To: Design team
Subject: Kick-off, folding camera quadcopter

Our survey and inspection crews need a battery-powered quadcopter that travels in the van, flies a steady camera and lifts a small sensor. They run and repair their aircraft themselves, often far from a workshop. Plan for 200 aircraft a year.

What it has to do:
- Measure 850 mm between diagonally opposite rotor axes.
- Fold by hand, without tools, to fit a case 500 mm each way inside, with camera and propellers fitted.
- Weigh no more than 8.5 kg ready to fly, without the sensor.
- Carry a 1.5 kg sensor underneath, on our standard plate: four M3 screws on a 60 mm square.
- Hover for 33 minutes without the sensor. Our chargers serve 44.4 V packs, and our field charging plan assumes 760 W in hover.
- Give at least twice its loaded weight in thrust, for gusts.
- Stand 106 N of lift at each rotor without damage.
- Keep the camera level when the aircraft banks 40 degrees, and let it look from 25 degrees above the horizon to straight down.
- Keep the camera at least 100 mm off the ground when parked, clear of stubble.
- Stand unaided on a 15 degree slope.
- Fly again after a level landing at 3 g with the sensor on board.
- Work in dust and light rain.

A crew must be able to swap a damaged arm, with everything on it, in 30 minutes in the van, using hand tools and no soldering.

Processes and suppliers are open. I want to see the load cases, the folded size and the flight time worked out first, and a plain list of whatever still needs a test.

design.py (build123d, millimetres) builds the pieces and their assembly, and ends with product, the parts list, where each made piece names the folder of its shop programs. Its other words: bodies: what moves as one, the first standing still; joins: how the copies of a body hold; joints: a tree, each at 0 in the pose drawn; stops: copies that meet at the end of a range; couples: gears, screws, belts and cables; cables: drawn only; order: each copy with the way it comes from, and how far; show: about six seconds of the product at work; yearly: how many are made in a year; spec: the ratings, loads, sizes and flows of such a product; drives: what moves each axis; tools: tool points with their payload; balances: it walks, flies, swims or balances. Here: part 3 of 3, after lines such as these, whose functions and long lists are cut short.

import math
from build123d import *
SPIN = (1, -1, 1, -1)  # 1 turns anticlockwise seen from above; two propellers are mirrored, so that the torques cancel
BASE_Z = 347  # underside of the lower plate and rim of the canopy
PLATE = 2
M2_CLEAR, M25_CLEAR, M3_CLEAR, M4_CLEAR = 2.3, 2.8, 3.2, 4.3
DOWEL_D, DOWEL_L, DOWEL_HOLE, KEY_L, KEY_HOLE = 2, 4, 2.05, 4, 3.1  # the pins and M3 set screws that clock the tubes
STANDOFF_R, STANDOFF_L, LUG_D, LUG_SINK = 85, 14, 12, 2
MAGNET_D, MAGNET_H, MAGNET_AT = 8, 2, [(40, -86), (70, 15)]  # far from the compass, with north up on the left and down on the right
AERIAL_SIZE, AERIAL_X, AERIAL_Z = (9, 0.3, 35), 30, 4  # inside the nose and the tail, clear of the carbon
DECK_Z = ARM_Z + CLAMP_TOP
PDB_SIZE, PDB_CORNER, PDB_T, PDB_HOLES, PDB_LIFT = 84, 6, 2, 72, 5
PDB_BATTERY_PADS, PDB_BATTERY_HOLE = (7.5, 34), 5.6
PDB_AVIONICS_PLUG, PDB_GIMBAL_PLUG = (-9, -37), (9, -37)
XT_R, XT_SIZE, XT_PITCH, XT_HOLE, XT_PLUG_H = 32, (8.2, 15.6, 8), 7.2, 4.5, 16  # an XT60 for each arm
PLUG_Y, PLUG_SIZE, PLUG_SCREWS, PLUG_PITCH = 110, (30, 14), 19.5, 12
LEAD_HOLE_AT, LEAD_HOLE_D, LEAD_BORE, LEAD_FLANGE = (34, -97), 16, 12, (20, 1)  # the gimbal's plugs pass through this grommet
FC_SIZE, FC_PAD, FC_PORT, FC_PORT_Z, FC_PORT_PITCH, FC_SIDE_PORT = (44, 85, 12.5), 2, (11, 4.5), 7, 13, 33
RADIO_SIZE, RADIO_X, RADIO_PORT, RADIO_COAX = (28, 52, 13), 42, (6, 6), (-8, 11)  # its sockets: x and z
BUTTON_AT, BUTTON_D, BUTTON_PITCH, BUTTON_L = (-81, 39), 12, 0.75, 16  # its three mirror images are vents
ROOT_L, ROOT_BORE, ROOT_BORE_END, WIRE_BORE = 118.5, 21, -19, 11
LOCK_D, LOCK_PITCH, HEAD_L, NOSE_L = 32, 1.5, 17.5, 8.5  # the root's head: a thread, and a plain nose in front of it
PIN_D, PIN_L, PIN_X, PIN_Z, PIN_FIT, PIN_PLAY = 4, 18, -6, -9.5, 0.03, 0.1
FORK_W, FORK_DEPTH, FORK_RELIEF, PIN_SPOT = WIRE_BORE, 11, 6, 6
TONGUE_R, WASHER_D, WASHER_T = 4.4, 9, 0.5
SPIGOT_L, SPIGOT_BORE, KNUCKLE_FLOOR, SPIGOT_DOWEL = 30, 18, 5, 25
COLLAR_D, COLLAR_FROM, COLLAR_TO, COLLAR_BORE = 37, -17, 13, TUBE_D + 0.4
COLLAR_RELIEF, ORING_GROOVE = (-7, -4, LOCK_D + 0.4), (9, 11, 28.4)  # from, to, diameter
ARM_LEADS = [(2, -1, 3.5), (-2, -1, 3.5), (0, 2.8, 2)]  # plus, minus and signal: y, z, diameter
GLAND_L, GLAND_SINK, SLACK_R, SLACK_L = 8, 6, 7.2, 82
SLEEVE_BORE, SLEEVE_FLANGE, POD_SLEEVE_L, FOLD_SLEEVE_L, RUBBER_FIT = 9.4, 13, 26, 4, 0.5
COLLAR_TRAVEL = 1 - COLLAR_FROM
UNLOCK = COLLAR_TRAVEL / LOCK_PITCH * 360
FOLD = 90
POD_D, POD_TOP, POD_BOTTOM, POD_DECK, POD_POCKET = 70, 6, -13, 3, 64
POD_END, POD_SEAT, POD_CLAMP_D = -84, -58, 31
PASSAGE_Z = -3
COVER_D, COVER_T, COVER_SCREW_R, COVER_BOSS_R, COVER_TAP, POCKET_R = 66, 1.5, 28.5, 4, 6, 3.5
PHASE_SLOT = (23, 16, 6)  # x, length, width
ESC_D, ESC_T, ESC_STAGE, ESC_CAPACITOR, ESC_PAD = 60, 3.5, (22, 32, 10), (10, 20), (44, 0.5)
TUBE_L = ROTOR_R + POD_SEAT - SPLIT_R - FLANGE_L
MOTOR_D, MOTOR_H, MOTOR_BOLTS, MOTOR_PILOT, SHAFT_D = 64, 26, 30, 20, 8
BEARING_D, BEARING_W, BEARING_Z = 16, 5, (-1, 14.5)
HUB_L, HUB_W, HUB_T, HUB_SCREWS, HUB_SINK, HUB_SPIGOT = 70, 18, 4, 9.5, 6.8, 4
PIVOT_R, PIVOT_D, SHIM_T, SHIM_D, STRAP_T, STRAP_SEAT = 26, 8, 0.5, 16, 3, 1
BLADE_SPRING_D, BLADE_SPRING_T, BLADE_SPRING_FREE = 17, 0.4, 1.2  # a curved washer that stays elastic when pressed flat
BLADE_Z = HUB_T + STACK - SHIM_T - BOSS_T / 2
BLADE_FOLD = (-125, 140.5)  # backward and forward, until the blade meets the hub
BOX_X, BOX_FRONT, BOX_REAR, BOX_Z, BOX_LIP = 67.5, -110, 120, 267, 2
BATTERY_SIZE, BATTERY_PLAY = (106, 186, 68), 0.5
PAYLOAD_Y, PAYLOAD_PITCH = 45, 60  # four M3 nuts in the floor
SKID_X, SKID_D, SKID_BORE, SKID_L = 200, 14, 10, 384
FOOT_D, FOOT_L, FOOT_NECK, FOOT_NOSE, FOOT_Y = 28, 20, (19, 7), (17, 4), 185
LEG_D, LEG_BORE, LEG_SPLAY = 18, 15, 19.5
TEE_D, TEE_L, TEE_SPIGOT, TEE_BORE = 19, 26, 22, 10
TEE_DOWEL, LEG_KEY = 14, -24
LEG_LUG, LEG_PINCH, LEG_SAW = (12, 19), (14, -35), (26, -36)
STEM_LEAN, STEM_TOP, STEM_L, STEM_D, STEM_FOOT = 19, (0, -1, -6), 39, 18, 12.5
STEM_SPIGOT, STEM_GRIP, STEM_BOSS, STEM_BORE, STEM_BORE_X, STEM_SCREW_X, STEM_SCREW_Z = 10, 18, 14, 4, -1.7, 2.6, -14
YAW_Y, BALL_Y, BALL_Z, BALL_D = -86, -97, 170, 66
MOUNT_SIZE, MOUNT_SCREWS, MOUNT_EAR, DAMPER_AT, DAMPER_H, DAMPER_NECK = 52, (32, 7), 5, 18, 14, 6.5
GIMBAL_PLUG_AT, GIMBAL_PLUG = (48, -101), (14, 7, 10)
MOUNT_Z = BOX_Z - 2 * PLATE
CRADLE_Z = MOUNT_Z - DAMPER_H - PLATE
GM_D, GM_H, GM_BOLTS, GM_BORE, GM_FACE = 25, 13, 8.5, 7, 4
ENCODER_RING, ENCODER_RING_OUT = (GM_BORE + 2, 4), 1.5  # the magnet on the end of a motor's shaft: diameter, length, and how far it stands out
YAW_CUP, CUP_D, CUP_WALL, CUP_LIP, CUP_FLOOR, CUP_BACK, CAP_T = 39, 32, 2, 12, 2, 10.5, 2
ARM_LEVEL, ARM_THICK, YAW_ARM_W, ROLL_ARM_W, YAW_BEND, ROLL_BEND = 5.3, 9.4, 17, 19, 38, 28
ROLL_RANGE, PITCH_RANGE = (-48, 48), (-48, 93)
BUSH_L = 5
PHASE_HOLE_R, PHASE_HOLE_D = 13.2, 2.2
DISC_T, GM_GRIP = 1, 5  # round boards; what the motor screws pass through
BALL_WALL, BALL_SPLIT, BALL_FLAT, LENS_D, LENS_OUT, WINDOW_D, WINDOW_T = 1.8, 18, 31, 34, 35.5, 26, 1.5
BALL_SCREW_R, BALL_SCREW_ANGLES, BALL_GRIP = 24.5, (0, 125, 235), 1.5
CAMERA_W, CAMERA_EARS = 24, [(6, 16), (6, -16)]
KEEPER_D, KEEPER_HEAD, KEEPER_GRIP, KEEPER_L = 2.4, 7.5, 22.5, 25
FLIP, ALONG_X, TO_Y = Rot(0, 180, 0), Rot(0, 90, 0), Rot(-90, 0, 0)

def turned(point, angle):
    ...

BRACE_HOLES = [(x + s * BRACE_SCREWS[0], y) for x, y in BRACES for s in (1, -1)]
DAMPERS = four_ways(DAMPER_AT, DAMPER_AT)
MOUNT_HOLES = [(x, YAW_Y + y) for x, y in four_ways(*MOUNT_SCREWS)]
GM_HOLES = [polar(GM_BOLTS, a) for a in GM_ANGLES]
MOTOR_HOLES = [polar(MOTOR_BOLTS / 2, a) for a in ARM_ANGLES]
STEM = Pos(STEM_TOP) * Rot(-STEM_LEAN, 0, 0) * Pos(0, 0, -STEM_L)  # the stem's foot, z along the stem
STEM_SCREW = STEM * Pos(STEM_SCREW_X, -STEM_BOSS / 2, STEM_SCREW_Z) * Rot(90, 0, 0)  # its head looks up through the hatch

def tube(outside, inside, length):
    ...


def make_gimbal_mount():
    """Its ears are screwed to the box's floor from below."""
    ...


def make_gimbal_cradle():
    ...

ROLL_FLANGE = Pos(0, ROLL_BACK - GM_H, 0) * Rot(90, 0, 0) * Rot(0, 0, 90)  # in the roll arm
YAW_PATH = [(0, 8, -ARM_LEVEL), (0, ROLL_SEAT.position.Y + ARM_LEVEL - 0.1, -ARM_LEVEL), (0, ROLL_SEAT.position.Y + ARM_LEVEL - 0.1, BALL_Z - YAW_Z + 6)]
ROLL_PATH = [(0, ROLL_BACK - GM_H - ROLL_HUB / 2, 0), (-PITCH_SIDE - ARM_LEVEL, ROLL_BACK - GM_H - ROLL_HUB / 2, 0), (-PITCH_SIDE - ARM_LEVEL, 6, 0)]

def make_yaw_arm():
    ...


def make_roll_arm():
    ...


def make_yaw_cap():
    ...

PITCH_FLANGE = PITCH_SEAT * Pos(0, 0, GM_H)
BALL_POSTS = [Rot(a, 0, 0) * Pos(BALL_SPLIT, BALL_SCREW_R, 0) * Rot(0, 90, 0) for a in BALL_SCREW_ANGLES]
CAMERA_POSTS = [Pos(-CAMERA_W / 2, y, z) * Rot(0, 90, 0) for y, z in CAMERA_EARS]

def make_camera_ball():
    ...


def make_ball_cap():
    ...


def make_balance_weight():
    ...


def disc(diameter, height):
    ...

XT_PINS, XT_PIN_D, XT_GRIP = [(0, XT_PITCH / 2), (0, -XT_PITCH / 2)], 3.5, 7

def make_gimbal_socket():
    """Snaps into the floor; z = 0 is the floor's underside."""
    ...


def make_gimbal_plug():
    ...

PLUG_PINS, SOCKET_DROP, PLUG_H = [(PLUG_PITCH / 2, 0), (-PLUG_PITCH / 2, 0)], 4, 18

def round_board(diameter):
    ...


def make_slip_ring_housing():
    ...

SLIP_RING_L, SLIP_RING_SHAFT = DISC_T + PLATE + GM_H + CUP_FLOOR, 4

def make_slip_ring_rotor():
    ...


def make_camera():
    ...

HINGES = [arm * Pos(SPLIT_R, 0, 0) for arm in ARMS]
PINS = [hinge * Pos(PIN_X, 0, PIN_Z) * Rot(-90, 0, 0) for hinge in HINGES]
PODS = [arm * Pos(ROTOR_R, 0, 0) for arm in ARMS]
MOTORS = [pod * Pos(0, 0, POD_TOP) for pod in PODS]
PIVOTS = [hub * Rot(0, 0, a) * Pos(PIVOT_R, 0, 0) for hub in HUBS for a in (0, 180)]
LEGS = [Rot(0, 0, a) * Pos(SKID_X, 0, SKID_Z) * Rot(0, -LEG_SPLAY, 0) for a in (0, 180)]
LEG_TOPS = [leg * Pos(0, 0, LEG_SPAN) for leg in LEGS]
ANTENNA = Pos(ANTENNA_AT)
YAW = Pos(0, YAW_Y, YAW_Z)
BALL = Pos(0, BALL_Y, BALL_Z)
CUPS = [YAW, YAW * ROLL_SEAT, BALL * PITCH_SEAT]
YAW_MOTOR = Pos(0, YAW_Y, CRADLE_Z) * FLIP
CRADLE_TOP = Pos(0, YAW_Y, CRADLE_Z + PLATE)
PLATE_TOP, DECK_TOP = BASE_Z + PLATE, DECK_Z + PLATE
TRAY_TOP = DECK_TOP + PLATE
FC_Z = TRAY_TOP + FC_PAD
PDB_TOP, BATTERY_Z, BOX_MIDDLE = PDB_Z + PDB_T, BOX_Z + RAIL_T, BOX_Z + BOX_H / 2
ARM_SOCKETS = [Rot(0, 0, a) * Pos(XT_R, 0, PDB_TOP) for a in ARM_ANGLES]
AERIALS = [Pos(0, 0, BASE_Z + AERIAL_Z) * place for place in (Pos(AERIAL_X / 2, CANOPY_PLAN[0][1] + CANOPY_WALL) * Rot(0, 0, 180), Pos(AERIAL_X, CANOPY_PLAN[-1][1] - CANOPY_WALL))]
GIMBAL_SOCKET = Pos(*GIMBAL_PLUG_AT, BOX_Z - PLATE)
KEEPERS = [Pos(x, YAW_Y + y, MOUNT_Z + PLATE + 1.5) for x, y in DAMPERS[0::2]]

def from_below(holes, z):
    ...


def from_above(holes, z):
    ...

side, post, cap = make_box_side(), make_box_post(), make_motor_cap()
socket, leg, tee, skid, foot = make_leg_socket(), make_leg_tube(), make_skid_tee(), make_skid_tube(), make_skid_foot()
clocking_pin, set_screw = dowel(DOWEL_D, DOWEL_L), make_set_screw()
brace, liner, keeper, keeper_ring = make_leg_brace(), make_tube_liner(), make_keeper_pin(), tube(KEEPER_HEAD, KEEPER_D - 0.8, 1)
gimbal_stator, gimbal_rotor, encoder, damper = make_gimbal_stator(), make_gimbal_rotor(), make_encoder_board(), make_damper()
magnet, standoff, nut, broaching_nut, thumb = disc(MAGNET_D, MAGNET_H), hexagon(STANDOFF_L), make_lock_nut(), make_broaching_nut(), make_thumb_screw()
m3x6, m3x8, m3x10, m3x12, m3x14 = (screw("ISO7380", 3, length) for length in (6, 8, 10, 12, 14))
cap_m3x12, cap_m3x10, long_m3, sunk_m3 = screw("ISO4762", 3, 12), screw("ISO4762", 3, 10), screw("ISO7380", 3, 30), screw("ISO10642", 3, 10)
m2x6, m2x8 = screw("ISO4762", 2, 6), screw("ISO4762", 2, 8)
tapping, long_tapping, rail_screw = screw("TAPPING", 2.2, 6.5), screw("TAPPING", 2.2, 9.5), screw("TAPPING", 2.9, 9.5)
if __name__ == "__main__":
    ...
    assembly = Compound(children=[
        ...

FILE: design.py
        *[place * m3x8 for place in from_above(BRACE_HOLES, DECK_TOP)],  # Brace screw
        *[place * Pos(LEG_LUG[0] / 2 - 0.5, *LEG_PINCH) * ALONG_X * cap_m3x10 for place in LEG_TOPS],  # Leg pinch screw
        *[place * Pos(LEG_BORE / 2 + KEY_L, 0, LEG_KEY) * ALONG_X * set_screw for place in LEG_TOPS],  # Leg key screw
        *[place * Pos(0, 0, TEE_L) * leg for place in LEGS],  # Leg tube
        *[place * tee for place in LEGS],  # Skid tee
        *[place * Rot(90, 0, 0) * Pos(0, 0, -SKID_L / 2) * skid for place in LEGS],  # Skid tube
        *[place * Rot(a, 0, 0) * Pos(0, 0, FOOT_Y) * foot for place in LEGS for a in (90, -90)],  # Skid foot
        Pos(0, YAW_Y, MOUNT_Z) * make_gimbal_mount(),  # Gimbal mount-1
        *[place * broaching_nut for place in from_above(MOUNT_HOLES, BOX_Z)],  # Mount nut
        *[place * m3x6 for place in from_below(MOUNT_HOLES, MOUNT_Z)],  # Mount screw
        GIMBAL_SOCKET * make_gimbal_socket(),  # Gimbal socket-1
        GIMBAL_SOCKET * Pos(0, 0, -1) * make_gimbal_plug(),  # Gimbal plug-1
        *[Pos(0, YAW_Y) * place * damper for place in from_above(DAMPERS, MOUNT_Z - DAMPER_H / 2)],  # Gimbal damper
        *[place * keeper for place in KEEPERS],  # Keeper pin
        *[place * Pos(0, 0, -KEEPER_GRIP - 1) * keeper_ring for place in KEEPERS],  # Keeper ring
        Pos(0, YAW_Y, CRADLE_Z) * make_gimbal_cradle(),  # Gimbal cradle-1
        *[place * gimbal_stator for place in (YAW_MOTOR, *CUPS[1:])],  # Gimbal stator
        *[place * gimbal_rotor for place in (YAW_MOTOR, CUPS[1] * Rot(0, 0, 90), CUPS[2])],  # Gimbal rotor
        *[place * encoder for place in (CRADLE_TOP, *[cup * Pos(0, 0, -CUP_FLOOR) * FLIP for cup in CUPS[1:]])],  # Encoder board
        YAW * Pos(0, 0, -CUP_FLOOR) * FLIP * round_board(YAW_CUP - 2 * CUP_WALL - 1),  # Gimbal controller-1
        CRADLE_TOP * Pos(0, 0, DISC_T) * make_slip_ring_housing(),  # Slip ring housing-1
        CRADLE_TOP * Pos(0, 0, DISC_T) * make_slip_ring_rotor(),  # Slip ring rotor-1
        YAW * tube(GM_BORE + 0.4, SLIP_RING_SHAFT - 0.4, BUSH_L),  # Slip ring bush-1
        *[CRADLE_TOP * place * m2x6 for place in from_above(GM_HOLES, DISC_T)],  # Cradle screw
        YAW * make_yaw_arm(),  # Yaw arm-1
        YAW * Pos(0, 0, -CUP_BACK) * make_yaw_cap(),  # Yaw cap-1
        *[cup * Pos(0, 0, -CUP_BACK) * cap for cup in CUPS[1:]],  # Motor cap
        *[cup * place * m2x8 for cup in CUPS for place in from_below(GM_HOLES, -GM_GRIP)],  # Cup screw
        BALL * make_roll_arm(),  # Roll arm-1
        *[BALL * flange * place * m2x8 for flange in (ROLL_FLANGE, PITCH_FLANGE) for place in from_above(GM_HOLES, GM_GRIP)],  # Flange screw
        BALL * make_camera_ball(),  # Camera ball-1
        BALL * make_ball_cap(),  # Ball cap-1
        BALL * Pos(BALL_FLAT - BALL_WALL, 0, 0) * ALONG_X * make_balance_weight(),  # Balance weight-1
        *[BALL * place * Pos(0, 0, BALL_GRIP) * tapping for place in BALL_POSTS],  # Ball screw
        BALL * make_camera(),  # Camera-1
        *[BALL * place * Pos(0, 0, 1.5) * tapping for place in CAMERA_POSTS],  # Camera screw
        BALL * Pos(0, WINDOW_T + 1 - LENS_OUT, 0) * Rot(90, 0, 0) * disc(WINDOW_D, WINDOW_T),  # Camera window-1
    ])


# The product

def copies(piece, count, group=0):
    """The names of `count` copies of a piece: the first lot, or a later one."""
    return [f"{piece}-{group * count + k + 1}" for k in range(count)]


def point(place, *at):
    return [round(v, 3) for v in (place * Pos(*at)).position]


def way(place, *toward):
    return [round(v, 5) for v in ((place * Pos(*toward)).position - place.position).normalized()]


def made(name, material, finish, **more):
    return {name: {"folder": name.lower().replace(" ", "_"), "material": material, "finish": finish, **more}}


def thread(male, d, pitch, start, end):
    return {"male": male, "d": d, "pitch": pitch, "from": list(start), "to": list(end)}


def tapped(d, pitch, holes, start, end):
    return [thread(False, d, pitch, (x, y, start), (x, y, end)) for x, y in holes]


def blade_copy(k):
    return f"Blade {'CCW' if SPIN[k // 2] > 0 else 'CW'}-{k // 4 * 2 + k % 2 + 1}"


CARBON, ALLOY, BLACK, WHITE = "phenolic laminate", "aluminium 7075-T6", "#1b1b1d plastic", "#ececec plastic"
ANODISED, STAINLESS = "#141416 anodised", "stainless steel 304"
MOTOR = "brushless outrunner motor 5510, 24N28P 160 KV, 44.4 V 25 A 1100 W"
GIMBAL_MOTOR = f"brushless gimbal motor 12N14P with hollow shaft and diametric N42 encoder magnet {ENCODER_RING[0]} x {GM_BORE} x {ENCODER_RING[1]}, 12 V 10 W"
SLIP_RING = "capsule slip ring, 12 ways 1.5 A"
KEEPER = "nylon anti-drop pin with snap ring for damper balls"
CORNERS = ("front left", "rear left", "rear right", "front right")
WORLD = Pos()
ARM_LOAD, PAYLOAD = 106, 1.5  # N that each arm is built for, about twice the 54 N of a rotor at full speed; kg
TOP_RPM, RATED_TORQUE, PEAK_TORQUE = 5700, 0.7, 1.4

pieces = {
    **made("Lower plate", CARBON, BLACK), **made("Upper plate", CARBON, BLACK), **made("Hatch", CARBON, "#333335 plastic"),
    **made("Box side", CARBON, BLACK), **made("Box front", CARBON, BLACK), **made("Box door", CARBON, BLACK), **made("Box floor", CARBON, BLACK),
    **made("Avionics tray", CARBON, BLACK), **made("Gimbal mount", CARBON, BLACK), **made("Gimbal cradle", CARBON, BLACK),
    **made("Arm tube", CARBON, BLACK), **made("Leg tube", CARBON, BLACK), **made("Skid tube", CARBON, BLACK),
    **made("Root clamp", ALLOY, ANODISED), **made("Hinge knuckle", ALLOY, ANODISED), **made("Leg socket", ALLOY, ANODISED), **made("Leg brace", ALLOY, ANODISED),
    **made("Hinge root", ALLOY, ANODISED, threads=[thread(True, LOCK_D, LOCK_PITCH, (-HEAD_L, 0, 0), (-NOSE_L, 0, 0))]),
    **made("Lock collar", ALLOY, ANODISED, threads=[thread(False, LOCK_D, LOCK_PITCH, (COLLAR_FROM, 0, 0), (COLLAR_RELIEF[0], 0, 0))]),
    **made("Motor pod", ALLOY, ANODISED), **made("Prop hub", ALLOY, ANODISED), **made("Hub strap", ALLOY, ANODISED), **made("Skid tee", ALLOY, ANODISED),
    **made("Pod cover", "aluminium 5052-H32", ANODISED), **made("Box post", "aluminium 6061-T6", ANODISED),
    **made("Tube liner", "aluminium 6061-T6", ANODISED), **made("Balance weight", "brass C360", "brass"),
    **made("Blade CCW", "PA6-GF30", "#38383a plastic"), **made("Blade CW", "PA6-GF30", "#38383a plastic"),
    **made("Canopy", "PA12", "#ececec paint"), **made("Antenna base", "PA12", WHITE), **made("Antenna dome", "PA12", WHITE),
    **made("Yaw arm", "PA12", BLACK), **made("Roll arm", "PA12", BLACK), **made("Yaw cap", "PA12", BLACK), **made("Motor cap", "PA12", BLACK),
    **made("Camera ball", "PA12", BLACK), **made("Ball cap", "PA12", BLACK), **made("Battery rail", "PA12", BLACK), **made("Battery stop", "PA12", BLACK),
    **made("Skid foot", "rubber EPDM", "black rubber"), **made("Battery pad", "foam", "grey foam"), **made("Controller pad", "foam", "grey foam"),
    **made("Power board", "FR4", "green plastic"),
    **{name: {"bought": f"{size} A2" + " with locking patch" * size.startswith("ISO"), "material": STAINLESS, "finish": "blackened stainless steel"} for size, names in {
        "ISO7380 M3x6": ("Socket screw", "Standoff screw", "Canopy screw", "Mount screw"),
        "ISO7380 M3x8": ("Deck screw", "Clamp screw", "Post screw", "Floor screw", "Brace screw"), "ISO7380 M3x10": ("Tray screw",),
        "ISO7380 M3x12": ("Key screw", "Leg screw"), "ISO7380 M3x14": ("Board screw",), "ISO7380 M3x30": ("Root pinch screw",), "ISO7380 M2.5x6": ("Cover screw",),
        "ISO7380 M4x8": ("Motor screw",), "ISO7380 M4x10": ("Pivot screw",), "ISO10642 M3x10": ("Hub screw",),
        "ISO4762 M3x12": ("Pod pinch screw",), "ISO4762 M3x10": ("Leg pinch screw",), f"ISO4026 M3x{KEY_L}": ("Pod key screw", "Leg key screw"),
        "ISO4762 M2x6": ("Cradle screw",), "ISO4762 M2x8": ("Cup screw", "Flange screw"),
        "TAPPING 2.2x6.5": ("Ball screw", "Camera screw"), "TAPPING 2.2x9.5": ("Dome screw", "Stem screw"), "TAPPING 2.9x9.5": ("Rail screw",)}.items() for name in names},
    "Board nut": {"bought": "ISO10511 M3", "material": STAINLESS},
    **{name: {"bought": "knurled broaching nut M3 for laminate", "material": STAINLESS, "finish": "steel", "grams": 0.3, "threads": tapped(3, 0.5, [(0, 0)], -1.5, 1.5)}
       for name in ("Mount nut", "Payload nut")},
    "Hinge wave washer": {"bought": "DIN137 M4", "material": STAINLESS},
    "Blade wave washer": {"bought": f"curved spring washer {PIVOT_D + 0.4} x {BLADE_SPRING_D} x {BLADE_SPRING_T}, FREE {BLADE_SPRING_FREE}",
                          "material": "stainless spring steel 301", "finish": "steel", "grams": 0.5},
    "Clocking pin": {"bought": f"ISO2338 {DOWEL_D}x{DOWEL_L}", "material": STAINLESS},
    **{name: {"bought": f"aluminium hexagon standoff M3 x {length}", "material": "aluminium 6061-T6", "finish": "aluminium", "grams": length / 20,
              "threads": tapped(3, 0.5, [(0, 0)], 0, length)} for name, length in (("Canopy standoff", STANDOFF_L), ("Board standoff", PDB_LIFT))},
    "Hinge pin": {"bought": f"hardened dowel pin ISO 8734, {PIN_D} m6 x {PIN_L}", "material": "stainless steel 420", "finish": "steel", "grams": 1.8},
    "Hinge washer": {"bought": f"nylon washer {M4_CLEAR} x {WASHER_D} x {WASHER_T}", "material": "PA6", "finish": "white plastic", "grams": 0.02},
    "Collar O-ring": {"bought": "ORING 26x1.5"},
    "Canopy magnet": {"bought": f"MAGNET {MAGNET_D}x{MAGNET_H}"}, "Hatch magnet": {"bought": f"MAGNET {MAGNET_D}x{MAGNET_H}"},
    "Blade shim": {"bought": "PTFE washer 8.2 x 16 x 0.5", "material": "PTFE", "finish": "#555555 plastic", "grams": 0.2},
    "Door screw": {"bought": "knurled thumb screw M3 x 8 with locking patch", "material": STAINLESS, "finish": "blackened stainless steel",
                   "grams": 2, "threads": [thread(True, 3, 0.5, (0, 0, 0), (0, 0, -8))]},
    "Motor base": {"bought": MOTOR, "finish": ANODISED, "grams": 32, "threads": tapped(4, 0.7, MOTOR_HOLES, 0, 6)},
    "Motor stator": {"bought": MOTOR, "finish": "copper", "grams": 105},
    "Motor bearing": {"bought": MOTOR, "finish": "steel", "grams": 4},
    "Motor bell": {"bought": MOTOR, "finish": ANODISED, "grams": 65, "threads": tapped(3, 0.5, [(HUB_SCREWS, 0), (-HUB_SCREWS, 0)], MOTOR_H, MOTOR_H - 6)},
    "Speed controller": {"bought": "round potted brushless speed controller with two 220 uF 63 V link capacitors, 25 to 60 V 40 A", "finish": "dark blue plastic", "grams": 40},
    "Thermal pad": {"bought": f"adhesive thermal pad, {ESC_PAD[0]} round x {ESC_PAD[1]}", "finish": "grey plastic", "grams": 1.5},
    "Arm socket": {"bought": "XT60 board socket, upright, 30 A, 60 A peak", "finish": "yellow plastic", "grams": 3.5},
    "Arm plug": {"bought": "XT60 right-angle plug, 30 A, 60 A peak", "finish": "yellow plastic", "grams": 4.5},
    "Fuse holder": {"bought": "board holder for a 19 mm blade fuse, 30 A", "finish": "black plastic", "grams": 3.5},
    "Arm fuse": {"bought": "blade fuse 19 mm, 30 A 80 V", "finish": "green plastic", "grams": 1.5},
    "Collar line": {"bought": "line from a white paint pen", "finish": "#ececec paint", "grams": 0.01},
    "Position lamp": {"bought": "LED position lamp 5 V 0.3 W", "finish": "#bdbdbd plastic", "grams": 1},
    "Flight controller": {"bought": "flight controller with gyroscopes, accelerometers and barometer, 5 V 2.5 W", "finish": "dark grey plastic", "grams": 60},
    "Radio": {"bought": "control and video radio with fan and two aerial sockets, 5 V 5 W", "finish": "aluminium", "grams": 45},
    "Radio aerial": {"bought": "self-adhesive film dipole, 2.4 GHz, with coaxial lead", "finish": "black plastic", "grams": 0.3},
    "Arming button": {"bought": "arming push button with lamp, 3.3 V", "finish": "red plastic", "grams": 4,
                      "threads": [thread(True, BUTTON_D, BUTTON_PITCH, (0, 0, 0), (0, 0, BUTTON_L))]},
    "Panel nut": {"bought": f"panel nut M{BUTTON_D} x {BUTTON_PITCH}", "finish": "steel", "grams": 1, "threads": tapped(BUTTON_D, BUTTON_PITCH, [(0, 0)], 0, 2)},
    "Cable clamp": {"bought": f"slit three-way gland insert {ROOT_BORE} x {GLAND_L}", "material": "rubber NBR", "finish": "black rubber", "grams": 2.5},
    **{name: {"bought": f"flanged silicone sleeve grommet for an {WIRE_BORE} mm hole, {length} long", "material": "silicone", "finish": "black rubber", "grams": grams}
       for name, length, grams in (("Pod grommet", POD_SLEEVE_L, 1.1), ("Fold grommet", FOLD_SLEEVE_L, 0.2))},
    "Box grommet": {"bought": f"grommet for a {LEAD_HOLE_D} mm hole in a {PLATE} mm panel", "material": "rubber EPDM", "finish": "black rubber", "grams": 0.7},
    "Satellite receiver": {"bought": "GNSS receiver with patch antenna and compass, 5 V 0.5 W", "finish": "dark blue plastic", "grams": 22},
    "Battery": {"bought": "cased lithium battery pack 12S 44.4 V 12 Ah 20C with handle, 125 A fuse, protection board and thermistor", "finish": "blue plastic", "grams": 2800},
    "Battery socket": {"bought": "keyed anti-spark panel socket, 150 A, 280 A peak", "finish": "yellow plastic", "grams": 16,
                       "threads": tapped(3, 0.5, [(PLUG_SCREWS, 0), (-PLUG_SCREWS, 0)], 0, 4)},
    "Battery plug": {"bought": "keyed anti-spark plug, 150 A, 280 A peak", "finish": "yellow plastic", "grams": 16},
    "Gimbal socket": {"bought": "keyed ten-way snap-in panel socket, 3 A", "finish": "black plastic", "grams": 1.5},
    "Gimbal plug": {"bought": "keyed ten-way right-angle plug, 3 A", "finish": "black plastic", "grams": 1.5},
    "Slip ring bush": {"bought": f"silicone sleeve {SLIP_RING_SHAFT - 0.4:g} x {GM_BORE + 0.4:g} x {BUSH_L}", "material": "silicone", "finish": "black rubber", "grams": 0.2},
    "Gimbal damper": {"bought": "silicone damper ball 14 x 21", "material": "silicone", "finish": "black rubber", "grams": 1.5},
    **{name: {"bought": KEEPER, "material": "PA6", "finish": "black plastic", "grams": 0.1} for name in ("Keeper pin", "Keeper ring")},
    "Gimbal stator": {"bought": GIMBAL_MOTOR, "finish": ANODISED, "grams": 14, "threads": tapped(2, 0.4, GM_HOLES, 0, GM_FACE)},
    "Gimbal rotor": {"bought": GIMBAL_MOTOR, "finish": ANODISED, "grams": 12, "threads": tapped(2, 0.4, GM_HOLES, GM_H, GM_H - GM_FACE)},
    "Encoder board": {"bought": "magnetic encoder board with side-shaft angle chip, 3.3 V", "finish": "green plastic", "grams": 1.5},
    "Gimbal controller": {"bought": "three-axis gimbal controller, 12 V 1 W", "finish": "blue plastic", "grams": 5},
    "Slip ring housing": {"bought": SLIP_RING, "finish": "black plastic", "grams": 1.5},
    "Slip ring rotor": {"bought": SLIP_RING, "finish": "brass", "grams": 1},
    "Camera": {"bought": "4K camera module with lens and inertial sensor, 12 V 2 W", "finish": "#101012 plastic", "grams": 55},
    "Camera window": {"bought": "coated optical window 26 x 1.5", "material": "glass", "finish": "clear", "grams": 2},
}

bodies, joins, joints, couples, stops, drives, cables, arm_steps, prop_steps = {"frame": ["Lower plate-1"]}, [], [], [], [], [], [], [], []

# Electrics
# Battery rail: 44.4 V (50.4 V full), 18 A in hover, about 80 A at full thrust and 100 A at the motors' rating. Battery with its 125 A fuse > anti-spark plug (150 A), the hard isolator >
#   8 AWG pair, soldered to the board and the socket on the bench > power board > 30 A arm fuse > XT60 > one 14 AWG pair through each arm (25 A) >
#   speed controller (40 A) > three phase wires > motor. The battery's pair lies close and crosses over, so that the compass feels under 2 uT in hover.
# 12 V 3 A rail, for the gimbal alone (33 W): 2 A fuse, regulator and 3 A fuse on the power board > gimbal socket > slip ring, two ways a pole >
#   gimbal controller > gimbal motors, encoders and camera.
# 5 V 3 A rail (8 W): 2 A fuse and regulator on the power board > flight controller > radio, satellite receiver and arming button.
# The flight controller reads the battery's voltage from the power board's divider. It signals each speed controller by a
#   twisted pair in the arm, on which that reports its current and speed; each speed controller feeds its lamp.
# The arming button and the radio's kill channel block those signals. There are no brakes, and the rotors have no encoders.
# The radio has a coaxial lead to each of its two aerials, and the gimbal's video and control lead.
# The radio's fan breathes through the vents in the lower plate; each speed controller gives its heat to the pod's cover.
X, Y, Z, BACK_X, BACK_Y, DOWNWARD = (1, 0, 0), (0, 1, 0), (0, 0, 1), (-1, 0, 0), (0, -1, 0), (0, 0, -1)


def cable(d, colour, *stations):
    """Each station is a body, a frame, and a point and a heading in that frame."""
    cables.append({"d": d, "finish": f"{colour} rubber", "through": [[body, point(place, *at), way(place, *to)] for body, place, at, to in stations]})


def loose_turn(body, place, start, y, z):
    """Stations of a lead that takes one wide turn about x. One turn on each side of the fold gives it 24 mm of slack."""
    def at(t):
        spread = 1 + (SLACK_R / math.hypot(y, z) - 1) * (1 - math.cos(math.pi * t) ** 4)
        return Vector(start + SLACK_L * t, *turned((spread * y, spread * z), 360 * t * t * (3 - 2 * t)))
    return [(body, place, at(i / 8), at(i / 8 + 0.001) - at(i / 8 - 0.001)) for i in range(9)]


def in_frame(*stations):
    return [("frame", WORLD, at, to) for at, to in stations]


PORT_Z = FC_Z + FC_PORT_Z


def put(names, toward=None, travel=40, **more):
    step = {"put": [names] if isinstance(names, str) else list(names), **more}
    return {**step, "from": list(toward), "travel": travel} if toward else step


for k, corner in enumerate(CORNERS):
    n, arm, hinge, pod_place = k + 1, f"{corner} arm", HINGES[k], PODS[k]
    outward, inward, across = way(hinge, *X), way(hinge, *BACK_X), way(hinge, *Y)
    motor_copies = [f"Motor base-{n}", f"Motor stator-{n}", *copies("Motor bearing", 2, k)]
    shims = copies("Blade shim", 4, k)
    bodies[arm] = [f"{piece}-{n}" for piece in ("Hinge knuckle", "Fold grommet", "Arm tube", "Tube liner", "Motor pod", "Pod grommet", "Pod cover", "Thermal pad",
                                                "Speed controller", "Position lamp")]
    bodies[arm] += [*motor_copies, *copies("Pod pinch screw", 2, k), *copies("Cover screw", 4, k), *copies("Motor screw", 4, k), f"Clocking pin-{n}", f"Pod key screw-{n}"]
    bodies[f"{corner} collar"] = [f"Lock collar-{n}", f"Collar O-ring-{n}", f"Collar line-{n}"]
    bodies[f"{corner} rotor"] = [f"Motor bell-{n}", f"Prop hub-{n}", f"Hub strap-{n}", *copies("Hub screw", 2, k), *copies("Pivot screw", 2, k), *shims,
                                 *copies("Blade wave washer", 2, k)]
    joins += [[f"Hinge root-{n}", name, "clamp"] for name in copies("Root clamp", 2, k)]
    joins += [[f"Cable clamp-{n}", f"Hinge root-{n}", "press"], [f"Pod grommet-{n}", f"Motor pod-{n}", "press"],
              [f"Fold grommet-{n}", f"Hinge knuckle-{n}", "press"], [f"Tube liner-{n}", f"Arm tube-{n}", "glue"]]
    joins += [[f"Clocking pin-{n}", f"Hinge knuckle-{n}", "glue"], [f"Arm socket-{n}", "Power board-1", "solder"], [f"Arm plug-{n}", f"Arm socket-{n}", "press"]]
    joins += [[f"Fuse holder-{n}", "Power board-1", "solder"], [f"Arm fuse-{n}", f"Fuse holder-{n}", "press"], [f"Collar line-{n}", f"Lock collar-{n}", "glue"]]
    joins += [[f"Hinge pin-{n}", f"Hinge root-{n}", "glue"], [f"Arm tube-{n}", f"Hinge knuckle-{n}", "glue"], [f"Motor pod-{n}", f"Arm tube-{n}", "clamp"],
              [f"Thermal pad-{n}", f"Pod cover-{n}", "glue"], [f"Speed controller-{n}", f"Thermal pad-{n}", "glue"], [f"Position lamp-{n}", f"Motor pod-{n}", "glue"]]
    joints += [
        {"name": f"{corner} fold", "type": "hinge", "on": "frame", "moves": arm, "at": point(PINS[k], 0, 0, 0), "axis": across, "range": [0, FOLD],
         "after": {f"{corner} lock.turn": UNLOCK}, "holds_by": [f"Lock collar-{n}", f"Hinge root-{n}"]},
        {"name": f"{corner} lock", "type": "turn-slide", "on": arm, "moves": f"{corner} collar", "at": point(hinge, 0, 0, 0), "axis": outward,
         "range": {"slide": [0, COLLAR_TRAVEL], "turn": [0, UNLOCK]}, "holds_by": [f"Collar O-ring-{n}", f"Arm tube-{n}"]},
        {"name": f"{corner} rotor", "type": "hinge", "on": arm, "moves": f"{corner} rotor", "at": point(MOTORS[k], 0, 0, BEARING_Z[1]), "axis": [0, 0, SPIN[k]]}]
    couples.append({"follows": f"{corner} lock.slide", "drive": f"{corner} lock.turn", "ratio": LOCK_PITCH / 360, "between": [f"Lock collar-{n}", f"Hinge root-{n}"]})
    stops += [{"joint": f"{corner} fold", "at": angle, "between": [f"Hinge knuckle-{n}", f"Hinge root-{n}"]} for angle in (0, FOLD)]
    drives.append({"joint": f"{corner} rotor", "by": [f"Motor stator-{n}", f"Motor bell-{n}"], "rated": RATED_TORQUE, "peak": PEAK_TORQUE, "speed": TOP_RPM * 6})
    for b, letter in enumerate("AB"):
        name = f"{corner} blade {letter}"
        bodies[name] = [blade_copy(2 * k + b)]
        joints.append({"name": name, "type": "hinge", "on": f"{corner} rotor", "moves": name, "at": point(PIVOTS[2 * k + b], 0, 0, BLADE_Z),
                       "axis": [0, 0, SPIN[k]], "range": list(BLADE_FOLD), "holds_by": [shims[2 * b + 1], blade_copy(2 * k + b)]})
        stops += [{"joint": name, "at": angle, "between": [blade_copy(2 * k + b), f"Prop hub-{n}"]} for angle in BLADE_FOLD]

    esc_top, esc_x, passage = POD_BOTTOM + COVER_T + ESC_PAD[1] + ESC_T, ESC_STAGE[0] / 2, (POD_SEAT + 2, -POD_POCKET / 2)

    def through_arm(y, z):
        return [("frame", hinge, (-ROOT_L, y, z), X), *loose_turn("frame", hinge, GLAND_SINK + GLAND_L - ROOT_L, y, z), ("frame", hinge, (-FORK_DEPTH, y, z), X),
                *loose_turn(arm, hinge, KNUCKLE_FLOOR, y, z), (arm, pod_place, (POD_END, y, z), X),
                *[(arm, pod_place, (x, y, z + PASSAGE_Z), X) for x in passage]]

    for (y, z, d), (_, pin_y), colour in zip(ARM_LEADS, XT_PINS, ("red", "black")):
        cable(d, colour, ("frame", ARM_SOCKETS[k], (XT_SIZE[0] / 2, pin_y, XT_SIZE[2] + XT_PLUG_H - 4), X), *through_arm(y, z), (arm, pod_place, (-esc_x, 2 * y, esc_top + 3), X))
    u, v = (math.copysign(1, share) for share in outward[:2])
    cable(ARM_LEADS[2][2], "white", *in_frame(*[((u * x, v * y, z), (u * i, v * j, up)) for (x, y, z), (i, j, up) in (  # round the edge of the deck
        ((FC_PORT_PITCH, FC_SIZE[1] / 2, PORT_Z), Y), ((16, 68, PORT_Z), Y), ((18, 77, TRAY_TOP), DOWNWARD), ((20, 68, DECK_Z - 5), BACK_Y),
        ((25, 48, DECK_Z - 7), BACK_Y), ((34, 38, DECK_Z - 9), (1, 0, -0.2)))]), *through_arm(*ARM_LEADS[2][:2]), (arm, pod_place, (-esc_x, 0, esc_top + 4.5), X))
    for y, colour in ((-4.5, "blue"), (0, "yellow"), (4.5, "orange")):
        cable(3, colour, (arm, pod_place, (esc_x, y, esc_top + 3), X), (arm, pod_place, (PHASE_SLOT[0], y, POD_TOP), Z))
    cable(1.5, "white", (arm, pod_place, (POD_D / 2 - 11, 2.2, esc_top), Z), (arm, pod_place, (POD_D / 2 - 6, 2.2, esc_top + 4.6), X))

    # Each arm is built and run on the bench; it goes in plug first, and three screws from below hold it
    arm_steps += [
        {"group": f"arm {n}", "steps": [
            put(f"Hinge root-{n}"), put(f"Cable clamp-{n}", inward, 20), put(f"Hinge knuckle-{n}", outward, 20), put(copies("Hinge washer", 2, k), DOWNWARD, 15),
            put(copies("Hinge wave washer", 2, k), DOWNWARD, 15), put(f"Hinge pin-{n}", across, 30),
            put(f"Fold grommet-{n}", outward, 50), put(f"Arm tube-{n}", outward, 40), put(f"Clocking pin-{n}", across, 10), put(f"Tube liner-{n}", outward, 30),
            {"group": f"collar {n}", "steps": [put(f"Lock collar-{n}"), put(f"Collar O-ring-{n}", outward, 10)]}, put(f"@collar {n}", outward, TUBE_L + 35),
            {"group": f"pod {n}", "steps": [
                put(f"Motor pod-{n}"), put(f"Pod grommet-{n}", inward, 60), put([*motor_copies, f"Motor bell-{n}"], Z, 20), put(copies("Motor screw", 4, k), DOWNWARD, 30),
                put(f"Position lamp-{n}", DOWNWARD, 15),
                {"group": f"cover {n}", "steps": [put(f"Pod cover-{n}"), put(f"Thermal pad-{n}", Z, 10), put(f"Speed controller-{n}", Z, 15)]},
                put(f"@cover {n}", DOWNWARD, 20), put(copies("Cover screw", 4, k), DOWNWARD, 12)]},
            put(f"@pod {n}", outward, 35), put(f"Pod key screw-{n}", across, 10), put(copies("Pod pinch screw", 2, k), across, 25)]},
        put(f"@arm {n}", outward, 130), put(f"Key screw-{n}", DOWNWARD, 15), put(copies("Root pinch screw", 2, k), DOWNWARD, 35), put(f"Arm plug-{n}", Z, 12),
        put(f"Collar line-{n}", Z, 10)]
    prop_steps += [put(f"Prop hub-{n}", Z, 15), put(copies("Hub screw", 2, k), Z, 20), put(copies("Blade wave washer", 2, k), Z, 12),
                   put(shims[0::2], Z, 12), put([blade_copy(2 * k), blade_copy(2 * k + 1)], Z, 20),
                   put(shims[1::2], Z, 10), put(f"Hub strap-{n}", Z, 10), put(copies("Pivot screw", 2, k), Z, 15)]

# Gimbal
bodies["yaw"] = ["Yaw arm-1", "Yaw cap-1", "Gimbal rotor-1", "Gimbal controller-1", "Slip ring rotor-1", "Slip ring bush-1", "Gimbal stator-2", "Encoder board-2", "Motor cap-1",
                 *copies("Cup screw", 6)]
bodies["roll"] = ["Roll arm-1", "Gimbal rotor-2", "Gimbal stator-3", "Encoder board-3", "Motor cap-2", *copies("Cup screw", 3, 2), *copies("Flange screw", 3)]
bodies["camera"] = ["Camera ball-1", "Ball cap-1", "Balance weight-1", "Gimbal rotor-3", "Camera-1", "Camera window-1",
                    *copies("Flange screw", 3, 1), *copies("Ball screw", 3), *copies("Camera screw", 2)]
joints += [
    {"name": "yaw", "type": "hinge", "on": "frame", "moves": "yaw", "at": point(YAW, 0, 0, GM_H / 2), "axis": list(Z), "range": [-180, 180]},
    {"name": "roll", "type": "hinge", "on": "yaw", "moves": "roll", "at": point(CUPS[1], 0, 0, GM_H / 2), "axis": list(Y), "range": list(ROLL_RANGE)},
    {"name": "pitch", "type": "hinge", "on": "roll", "moves": "camera", "at": point(CUPS[2], 0, 0, GM_H / 2), "axis": list(X), "range": list(PITCH_RANGE)}]
stops += [{"joint": "roll", "at": angle, "between": ["Roll arm-1", "Yaw arm-1"]} for angle in ROLL_RANGE]
stops += [{"joint": "pitch", "at": angle, "between": ["Camera ball-1", "Roll arm-1"]} for angle in PITCH_RANGE]
drives += [{"joint": name, "by": [f"Gimbal stator-{k + 1}", f"Gimbal rotor-{k + 1}"], "rated": 0.03, "peak": 0.06, "speed": 90} for k, name in enumerate(("yaw", "roll", "pitch"))]

joins += [[name, "Box floor-1", "press"] for name in copies("Mount nut", 4) + copies("Payload nut", 4)]
for lower, upper in zip(copies("Canopy magnet", 4), copies("Hatch magnet", 4)):
    joins += [[lower, "Canopy-1", "glue"], [upper, "Hatch-1", "glue"], [upper, lower, "magnet"]]
joins += [[name, plate, "snap"] for name in copies("Gimbal damper", 4) for plate in ("Gimbal mount-1", "Gimbal cradle-1")]
joins += [[ring, name, "snap"] for ring, name in zip(copies("Keeper ring", 2), copies("Keeper pin", 2))]
joins += [["Box grommet-1", "Lower plate-1", "snap"], ["Gimbal socket-1", "Box floor-1", "snap"]]
joins += [[f"Box side-{k % 2 + 1}", name, "glue"] for k, name in enumerate(copies("Box post", 6))]
joins += [["Box front-1", name, "glue"] for name in copies("Box post", 2) + copies("Battery stop", 2)]
joins += [["Battery-1", name, "rests"] for name in copies("Battery rail", 2)] + [[name, "Canopy-1", "glue"] for name in copies("Radio aerial", 2)]
joins += [["Battery plug-1", "Battery socket-1", "press"], ["Gimbal plug-1", "Gimbal socket-1", "press"]]
joins += [["Controller pad-1", "Avionics tray-1", "glue"], ["Flight controller-1", "Controller pad-1", "glue"], ["Radio-1", "Avionics tray-1", "glue"],
          ["Battery pad-1", "Box door-1", "glue"], ["Balance weight-1", "Ball cap-1", "glue"],
          ["Slip ring housing-1", "Encoder board-1", "glue"], ["Camera window-1", "Camera ball-1", "glue"]]
joins += [["Slip ring bush-1", name, "press"] for name in ("Slip ring rotor-1", "Gimbal rotor-1")]

leg_steps = []
for k, place in enumerate(LEGS):
    n, feet, pins = k + 1, copies("Skid foot", 2, k), copies("Clocking pin", 8)[4 + k::2]
    joins += [[f"Leg tube-{n}", f"Leg socket-{n}", "clamp"], [f"Skid tee-{n}", f"Leg tube-{n}", "glue"], [f"Skid tube-{n}", f"Skid tee-{n}", "glue"],
              *[[name, f"Skid tube-{n}", "press"] for name in feet], *[[name, f"Skid tee-{n}", "glue"] for name in pins]]
    leg_steps += [{"group": f"leg {n}", "steps": [put(f"Skid tee-{n}"), put(f"Skid tube-{n}", way(place, *Y), SKID_L / 2 + 20), put(f"Leg tube-{n}", way(place, *Z), 30),
                                                  put(pins[0], way(place, *X), 10), put(pins[1], way(place, *DOWNWARD), 10),
                                                  put(feet[0], way(place, *BACK_Y), 30), put(feet[1], way(place, *Y), 30)]},
                  put(f"@leg {n}", way(place, *DOWNWARD), 40), put(f"Leg key screw-{n}", way(place, *X), 10), put(f"Leg pinch screw-{n}", way(place, *X), 20)]

# Leads in the fuselage
PACK_END, PLUG_END, SOCKET_Z = BATTERY_SIZE[1] / 2, BASE_Z - SOCKET_DROP - PLUG_H, PLATE_TOP + 8
for s, colour in ((1, "red"), (-1, "black")):
    x, z = -s * PLUG_PITCH / 2, PLUG_END - 22.2 + 3.2 * s
    cable(6, colour, *in_frame(((-45, PACK_END, z), Y), ((-26, PLUG_Y + 2, z), X), ((x, PLUG_Y, PLUG_END), Z)))
    cable(6, colour, *in_frame(((x, PLUG_Y - PLUG_SIZE[1] / 2, SOCKET_Z), BACK_Y), ((0, 78, PDB_TOP + 8 + 3.5 * s), (0.4 * s, -1, 0.35)),
                               ((4 * s, PDB_BATTERY_PADS[1] + 19, PDB_TOP + 19), BACK_Y), ((s * PDB_BATTERY_PADS[0], PDB_BATTERY_PADS[1], PDB_TOP), DOWNWARD)))
cable(2.5, "red", *in_frame(((*PDB_AVIONICS_PLUG, PDB_TOP), Z), ((-7, -52, DECK_Z - 12), BACK_Y), ((-3, -70, DECK_Z - 10), BACK_Y), ((0, -82, DECK_TOP), Z),
                            ((0, -70, PORT_Z), Y), ((0, -FC_SIZE[1] / 2, PORT_Z), Y)))
cable(2, "black", *in_frame(((-FC_SIZE[0] / 2, FC_SIDE_PORT, PORT_Z), BACK_X), ((-62, FC_SIDE_PORT, PORT_Z - 2), (-1, 0.2, -0.2)),
                            ((*BUTTON_AT, DECK_Z - 6), DOWNWARD), ((*BUTTON_AT, BASE_Z + BUTTON_L), DOWNWARD)))
cable(2.5, "black", *in_frame(((0, FC_SIZE[1] / 2, PORT_Z), Y), ((STEM_BORE_X, 74, TRAY_TOP + 2), (0, 1, -0.55))),
      ("frame", ANTENNA * STEM, (STEM_BORE_X, -10, -STEM_GRIP - 10), Y), *[("frame", ANTENNA * STEM, (STEM_BORE_X, 0, z), Z) for z in (-STEM_GRIP, STEM_L + 3.7)])


def radio_end(end, socket):
    return RADIO_X + socket[0], end * RADIO_SIZE[1] / 2, TRAY_TOP + socket[1]


cable(2, "black", *in_frame(((FC_SIZE[0] / 2, FC_SIDE_PORT, PORT_Z), X), ((RADIO_X - 4, FC_SIDE_PORT + 3, PORT_Z - 2), X), (radio_end(1, RADIO_PORT), BACK_Y)))
for end, place in zip((-1, 1), AERIALS):
    cable(1.2, "grey", *in_frame((radio_end(end, RADIO_COAX), (0, end, 0)), ((place.position.X + 8, end * 75, PORT_Z), (-0.15, end, -0.2))),
          ("frame", place, (0, -AERIAL_SIZE[1], AERIAL_SIZE[2] / 2), Y))


def to_gimbal_socket(s):
    return in_frame(*[((LEAD_HOLE_AT[0] + 1.2 * s, LEAD_HOLE_AT[1] - 2, z), DOWNWARD) for z in (PLATE_TOP + 1, BASE_Z - 1)],
                    ((GIMBAL_PLUG_AT[0] + 1.2 * s, GIMBAL_PLUG_AT[1], BOX_Z - PLATE + GIMBAL_PLUG[2]), DOWNWARD))


cable(2, "yellow", *in_frame(((*PDB_GIMBAL_PLUG, PDB_TOP), Z), ((11, -52, PDB_TOP + 12), (0.2, -1, 0)), ((25, -84, PDB_TOP + 9), (0.5, -1, -0.3))), *to_gimbal_socket(-1))
cable(2, "grey", *in_frame((radio_end(-1, RADIO_PORT), BACK_Y), ((31, -66, TRAY_TOP + 5), (-0.3, -1, -0.1)), ((31, -90, DECK_Z - 8), (0.1, -0.6, -1))), *to_gimbal_socket(1))
for s, colour in ((-1, "red"), (0, "grey"), (1, "black")):  # plus, video and control, minus
    cable(1.5, colour, ("frame", GIMBAL_SOCKET, (1.6 * s, GIMBAL_PLUG[1] / 2, -6), Y),
          *in_frame(*[((x, YAW_Y + 1.6 * s, MOUNT_Z - 4), BACK_X) for x in (GIMBAL_PLUG_AT[0] - 11, 8.5)]), ("frame", CRADLE_TOP, (0, 1.6 * s, DISC_T + 1), DOWNWARD))

# Leads in the gimbal
BOARD_FACE, LEVEL = -CUP_FLOOR - DISC_T, -CUP_BACK + 3.5
for s, colour in ((-1, "red"), (1, "black")):
    cable(1.2, colour, *[("yaw", YAW, (x - 0.3 * s, y + 0.6 * s, z), to) for (x, y, z), to in (
        ((0, 0, -CUP_FLOOR), DOWNWARD), ((-6, -3, LEVEL - 1), (-2, -1, 0)), ((-12, -6, BOARD_FACE), Z))])
cable(1, "white", ("frame", CRADLE_TOP, (11, 0, DISC_T), Z), ("frame", CRADLE_TOP, (7, 0, DISC_T + 5), BACK_X), ("frame", CRADLE_TOP, (3, 0, DISC_T + 1), DOWNWARD))
cable(1.2, "red", ("frame", CRADLE_TOP, (0, 3.5, DISC_T + 1), Z), ("frame", CRADLE_TOP, (0, 8, DISC_T + 6), Y), ("frame", CRADLE_TOP, (0, PHASE_HOLE_R, DISC_T), DOWNWARD),
      ("frame", CRADLE_TOP, (0, PHASE_HOLE_R, -PLATE / 2), DOWNWARD), ("frame", CRADLE_TOP, (0, GM_D / 2, 1 - PLATE - GM_FACE), (0, -0.4, -1)))


def down_yaw_arm(x, out):
    (_, _, z), (_, y, _), _ = YAW_PATH
    return [("yaw", YAW, (x, 9 + out, BOARD_FACE), (0, 1, -0.6)), ("yaw", YAW, (x, y - YAW_BEND + 2, z + out), Y), ("yaw", YAW, (x, y + out, z - YAW_BEND), DOWNWARD)]


def along_roll_arm(x):
    _, (side, back, _), _ = ROLL_PATH
    return [("yaw", CUPS[1], (x, 6, LEVEL), BACK_Y), ("yaw", CUPS[1], (x, 0, -CUP_FLOOR), Z), ("roll", CUPS[1], (0, x, GM_H), Z),
            ("roll", BALL, (-6, back, x), BACK_X), ("roll", BALL, (side + ROLL_BEND, back, x), BACK_X), ("roll", BALL, (side, back - ROLL_BEND, x), BACK_Y)]


def to_windings(body, cup):
    return [(body, cup, (0, PHASE_HOLE_R + 4, -ARM_LEVEL), BACK_Y), (body, cup, (0, PHASE_HOLE_R, -CUP_FLOOR / 2), Z), (body, cup, (0, GM_D / 2, GM_FACE - 1), (0, -0.4, 1))]


# The roll motor's phases and encoder, the pitch motor's phases and encoder, and the camera
cable(1.2, "red", *down_yaw_arm(0, 1), *to_windings("yaw", CUPS[1]))
cable(1.2, "white", *down_yaw_arm(-2, 1), ("yaw", CUPS[1], (-2, 9, BOARD_FACE), (0, -1, 0.6)))
cable(1.2, "orange", *down_yaw_arm(0, -1), *along_roll_arm(0), *to_windings("roll", CUPS[2]))
cable(1.2, "blue", *down_yaw_arm(1.5, -1), *along_roll_arm(1.5), ("roll", CUPS[2], (-1.5, 7, BOARD_FACE), (0, -1, 0.8)))
cable(1.2, "grey", *down_yaw_arm(-1.5, -1), *along_roll_arm(-1.5), ("roll", CUPS[2], (1.5, 6, LEVEL), BACK_Y), ("roll", CUPS[2], (0, 0, -CUP_FLOOR), Z),
      ("camera", BALL, (-CAMERA_W / 2, 0, 0), X))


def gimbal_motor(k):
    return [f"Gimbal stator-{k}", f"Gimbal rotor-{k}"]


order = [
    put("Lower plate-1"), put("Box grommet-1", Z, 10), put(copies("Box post", 6), DOWNWARD), put(copies("Post screw", 6), Z, 12),
    put(copies("Battery rail", 2, 1), DOWNWARD, 20), put(copies("Rail screw", 4, 1), Z, 12), put(copies("Root clamp", 8), Z), put(copies("Clamp screw", 8), DOWNWARD, 12),
    put(copies("Leg brace", 2), Z), put(copies("Leg socket", 2), DOWNWARD), put(copies("Leg screw", 8), DOWNWARD, 15),
    put(copies("Board standoff", 4), Z, 10), put(copies("Board screw", 4), DOWNWARD, 18),
    {"group": "board", "steps": [put("Power board-1"), put(copies("Arm socket", 4), Z, 10), put(copies("Fuse holder", 4), Z, 10), put(copies("Arm fuse", 4), Z, 15)]},
    put("@board", Z, 30), put(copies("Board nut", 4), Z, 10),
    put("Battery socket-1", Z, 20), put(copies("Socket screw", 2), DOWNWARD, 10), put("Arming button-1", DOWNWARD, 20), put("Panel nut-1", Z, 20),
    {"group": "deck", "steps": [put("Upper plate-1"), put(copies("Canopy standoff", 4), Z, 10), put(copies("Standoff screw", 4), DOWNWARD, 10)]},
    put("@deck", Z, 20), put(copies("Deck screw", 8), Z, 12), put(copies("Brace screw", 4), Z, 12),
    {"group": "canopy", "steps": [put("Canopy-1"), put(copies("Canopy magnet", 4), Z, 10), put("Radio aerial-1", Y, 10), put("Radio aerial-2", BACK_Y, 10)]},
    put("@canopy", Z, 70), put(copies("Canopy screw", 4), Z, 10),
    {"group": "front", "steps": [put("Box front-1"), put(copies("Battery stop", 2), Y, 10)]}, put("@front", DOWNWARD, 90), put(copies("Box side", 2), DOWNWARD, 90),
    {"group": "floor", "steps": [
        put("Box floor-1"), put(copies("Mount nut", 4) + copies("Payload nut", 4), Z, 8), put("Gimbal socket-1", DOWNWARD, 15),
        put(copies("Battery rail", 2), Z, 15), put(copies("Rail screw", 4), DOWNWARD, 12)]},
    put("@floor", DOWNWARD, 20), put(copies("Floor screw", 6), DOWNWARD, 12),
    *arm_steps,
    {"group": "tray", "steps": [put("Avionics tray-1"), put(["Controller pad-1", "Radio-1"], Z, 20), put("Flight controller-1", Z, 20)]},
    put("@tray", Z, 30), put(copies("Tray screw", 8), Z, 14),
    {"group": "antenna", "steps": [put("Antenna base-1"), put("Satellite receiver-1", Z, 15), put("Antenna dome-1", Z, 15), put(copies("Dome screw", 3), DOWNWARD, 15)]},
    put("@antenna", way(STEM, *Z), 30), put("Stem screw-1", way(STEM_SCREW, *Z), 12),
    {"group": "gimbal", "steps": [
        put("Gimbal cradle-1"), put(gimbal_motor(1), DOWNWARD, 15), put("Encoder board-1", Z, 10), put(copies("Cradle screw", 3), Z, 10),
        put(["Slip ring housing-1", "Slip ring rotor-1"], Z, 25), put("Slip ring bush-1", DOWNWARD, 12), put(copies("Gimbal damper", 4), Z, 15),
        put("Gimbal mount-1", Z, 10), put(copies("Keeper pin", 2), Z, 30), put(copies("Keeper ring", 2), DOWNWARD, 20),
        put("Yaw arm-1", DOWNWARD, 20), put("Gimbal controller-1", DOWNWARD, 15),
        put("Yaw cap-1", DOWNWARD, 15), put(copies("Cup screw", 3), DOWNWARD, 18),
        put(gimbal_motor(2), BACK_Y, 20), put("Encoder board-2", Y, 15), put("Motor cap-1", Y, 15), put(copies("Cup screw", 3, 1), Y, 18),
        put("Roll arm-1", BACK_Y, 10), put(copies("Flange screw", 3), BACK_Y, 15),
        put(gimbal_motor(3), X, 20), put("Encoder board-3", BACK_X, 15), put("Motor cap-2", BACK_X, 15), put(copies("Cup screw", 3, 2), BACK_X, 18),
        put("Camera ball-1", BACK_Y, 70), put(copies("Flange screw", 3, 1), X, 65), put("Camera-1", X, 40), put(copies("Camera screw", 2), X, 40),
        {"group": "cap", "steps": [put("Ball cap-1"), put("Balance weight-1", BACK_X, 15)]},
        put("@cap", X, 15), put(copies("Ball screw", 3), X, 12), put("Camera window-1", BACK_Y, 10)]},
    put("@gimbal", DOWNWARD, 20), put(copies("Mount screw", 4), DOWNWARD, 10), put("Gimbal plug-1", DOWNWARD, 12),
    *leg_steps, *prop_steps,
    put("Battery-1", Y, 220), {"put": ["Battery plug-1"], "path": [[0, 0, -12], [0, 40, 0]]},
    {"group": "door", "steps": [put("Box door-1"), put("Battery pad-1", BACK_Y, 10)]}, put("@door", Y, 15), put(copies("Door screw", 2), Y, 12),
    {"group": "hatch", "steps": [put("Hatch-1"), put(copies("Hatch magnet", 4), DOWNWARD, 8)]}, put("@hatch", Z, 10)]


def all_four(joint, value):
    return {f"{corner} {joint}": value for corner in CORNERS}


product = {
    "name": "Folding carbon quadcopter",
    "yearly": 200,
    "pieces": pieces, "bodies": bodies, "joins": joins, "joints": joints, "couples": couples, "stops": stops, "drives": drives, "cables": cables, "order": order,
    "balances": True,
    "tools": [{"on": "Camera-1", "at": point(BALL, 0, -LENS_OUT, 0), "payload_kg": 0},
              {"on": "Box floor-1", "at": [0, PAYLOAD_Y, BOX_Z - PLATE], "payload_kg": PAYLOAD}],  # the middle of the four payload nuts
    "spec": {"grams": 7100, "volts": 44.4, "watts": 760, "run_hours": 0.55,
             "loads": [{"on": f"Motor base-{k + 1}", "newtons": ARM_LOAD, "way": list(Z), "at": point(place, 0, 0, 0)} for k, place in enumerate(MOTORS)]},
    "show": [
        {"move": {**all_four("rotor", 720), "yaw": 60, "pitch": 60, "roll": 20}, "seconds": 1.3, "steady": True},
        {"move": {**all_four("rotor", 1800), "yaw": -60, "pitch": 20, "roll": -20}, "seconds": 1.5, "steady": True},
        {"move": {**all_four("rotor", 2160), "yaw": 0, "pitch": 0, "roll": 0}, "seconds": 0.8},
        {"move": {**all_four("lock.turn", UNLOCK), **{f"{c} blade {b}": s * spin * 90 for c, spin in zip(CORNERS, SPIN) for b, s in (("A", 1), ("B", -1))}}, "seconds": 1.2},
        {"move": all_four("fold", FOLD), "seconds": 1.4}],
}
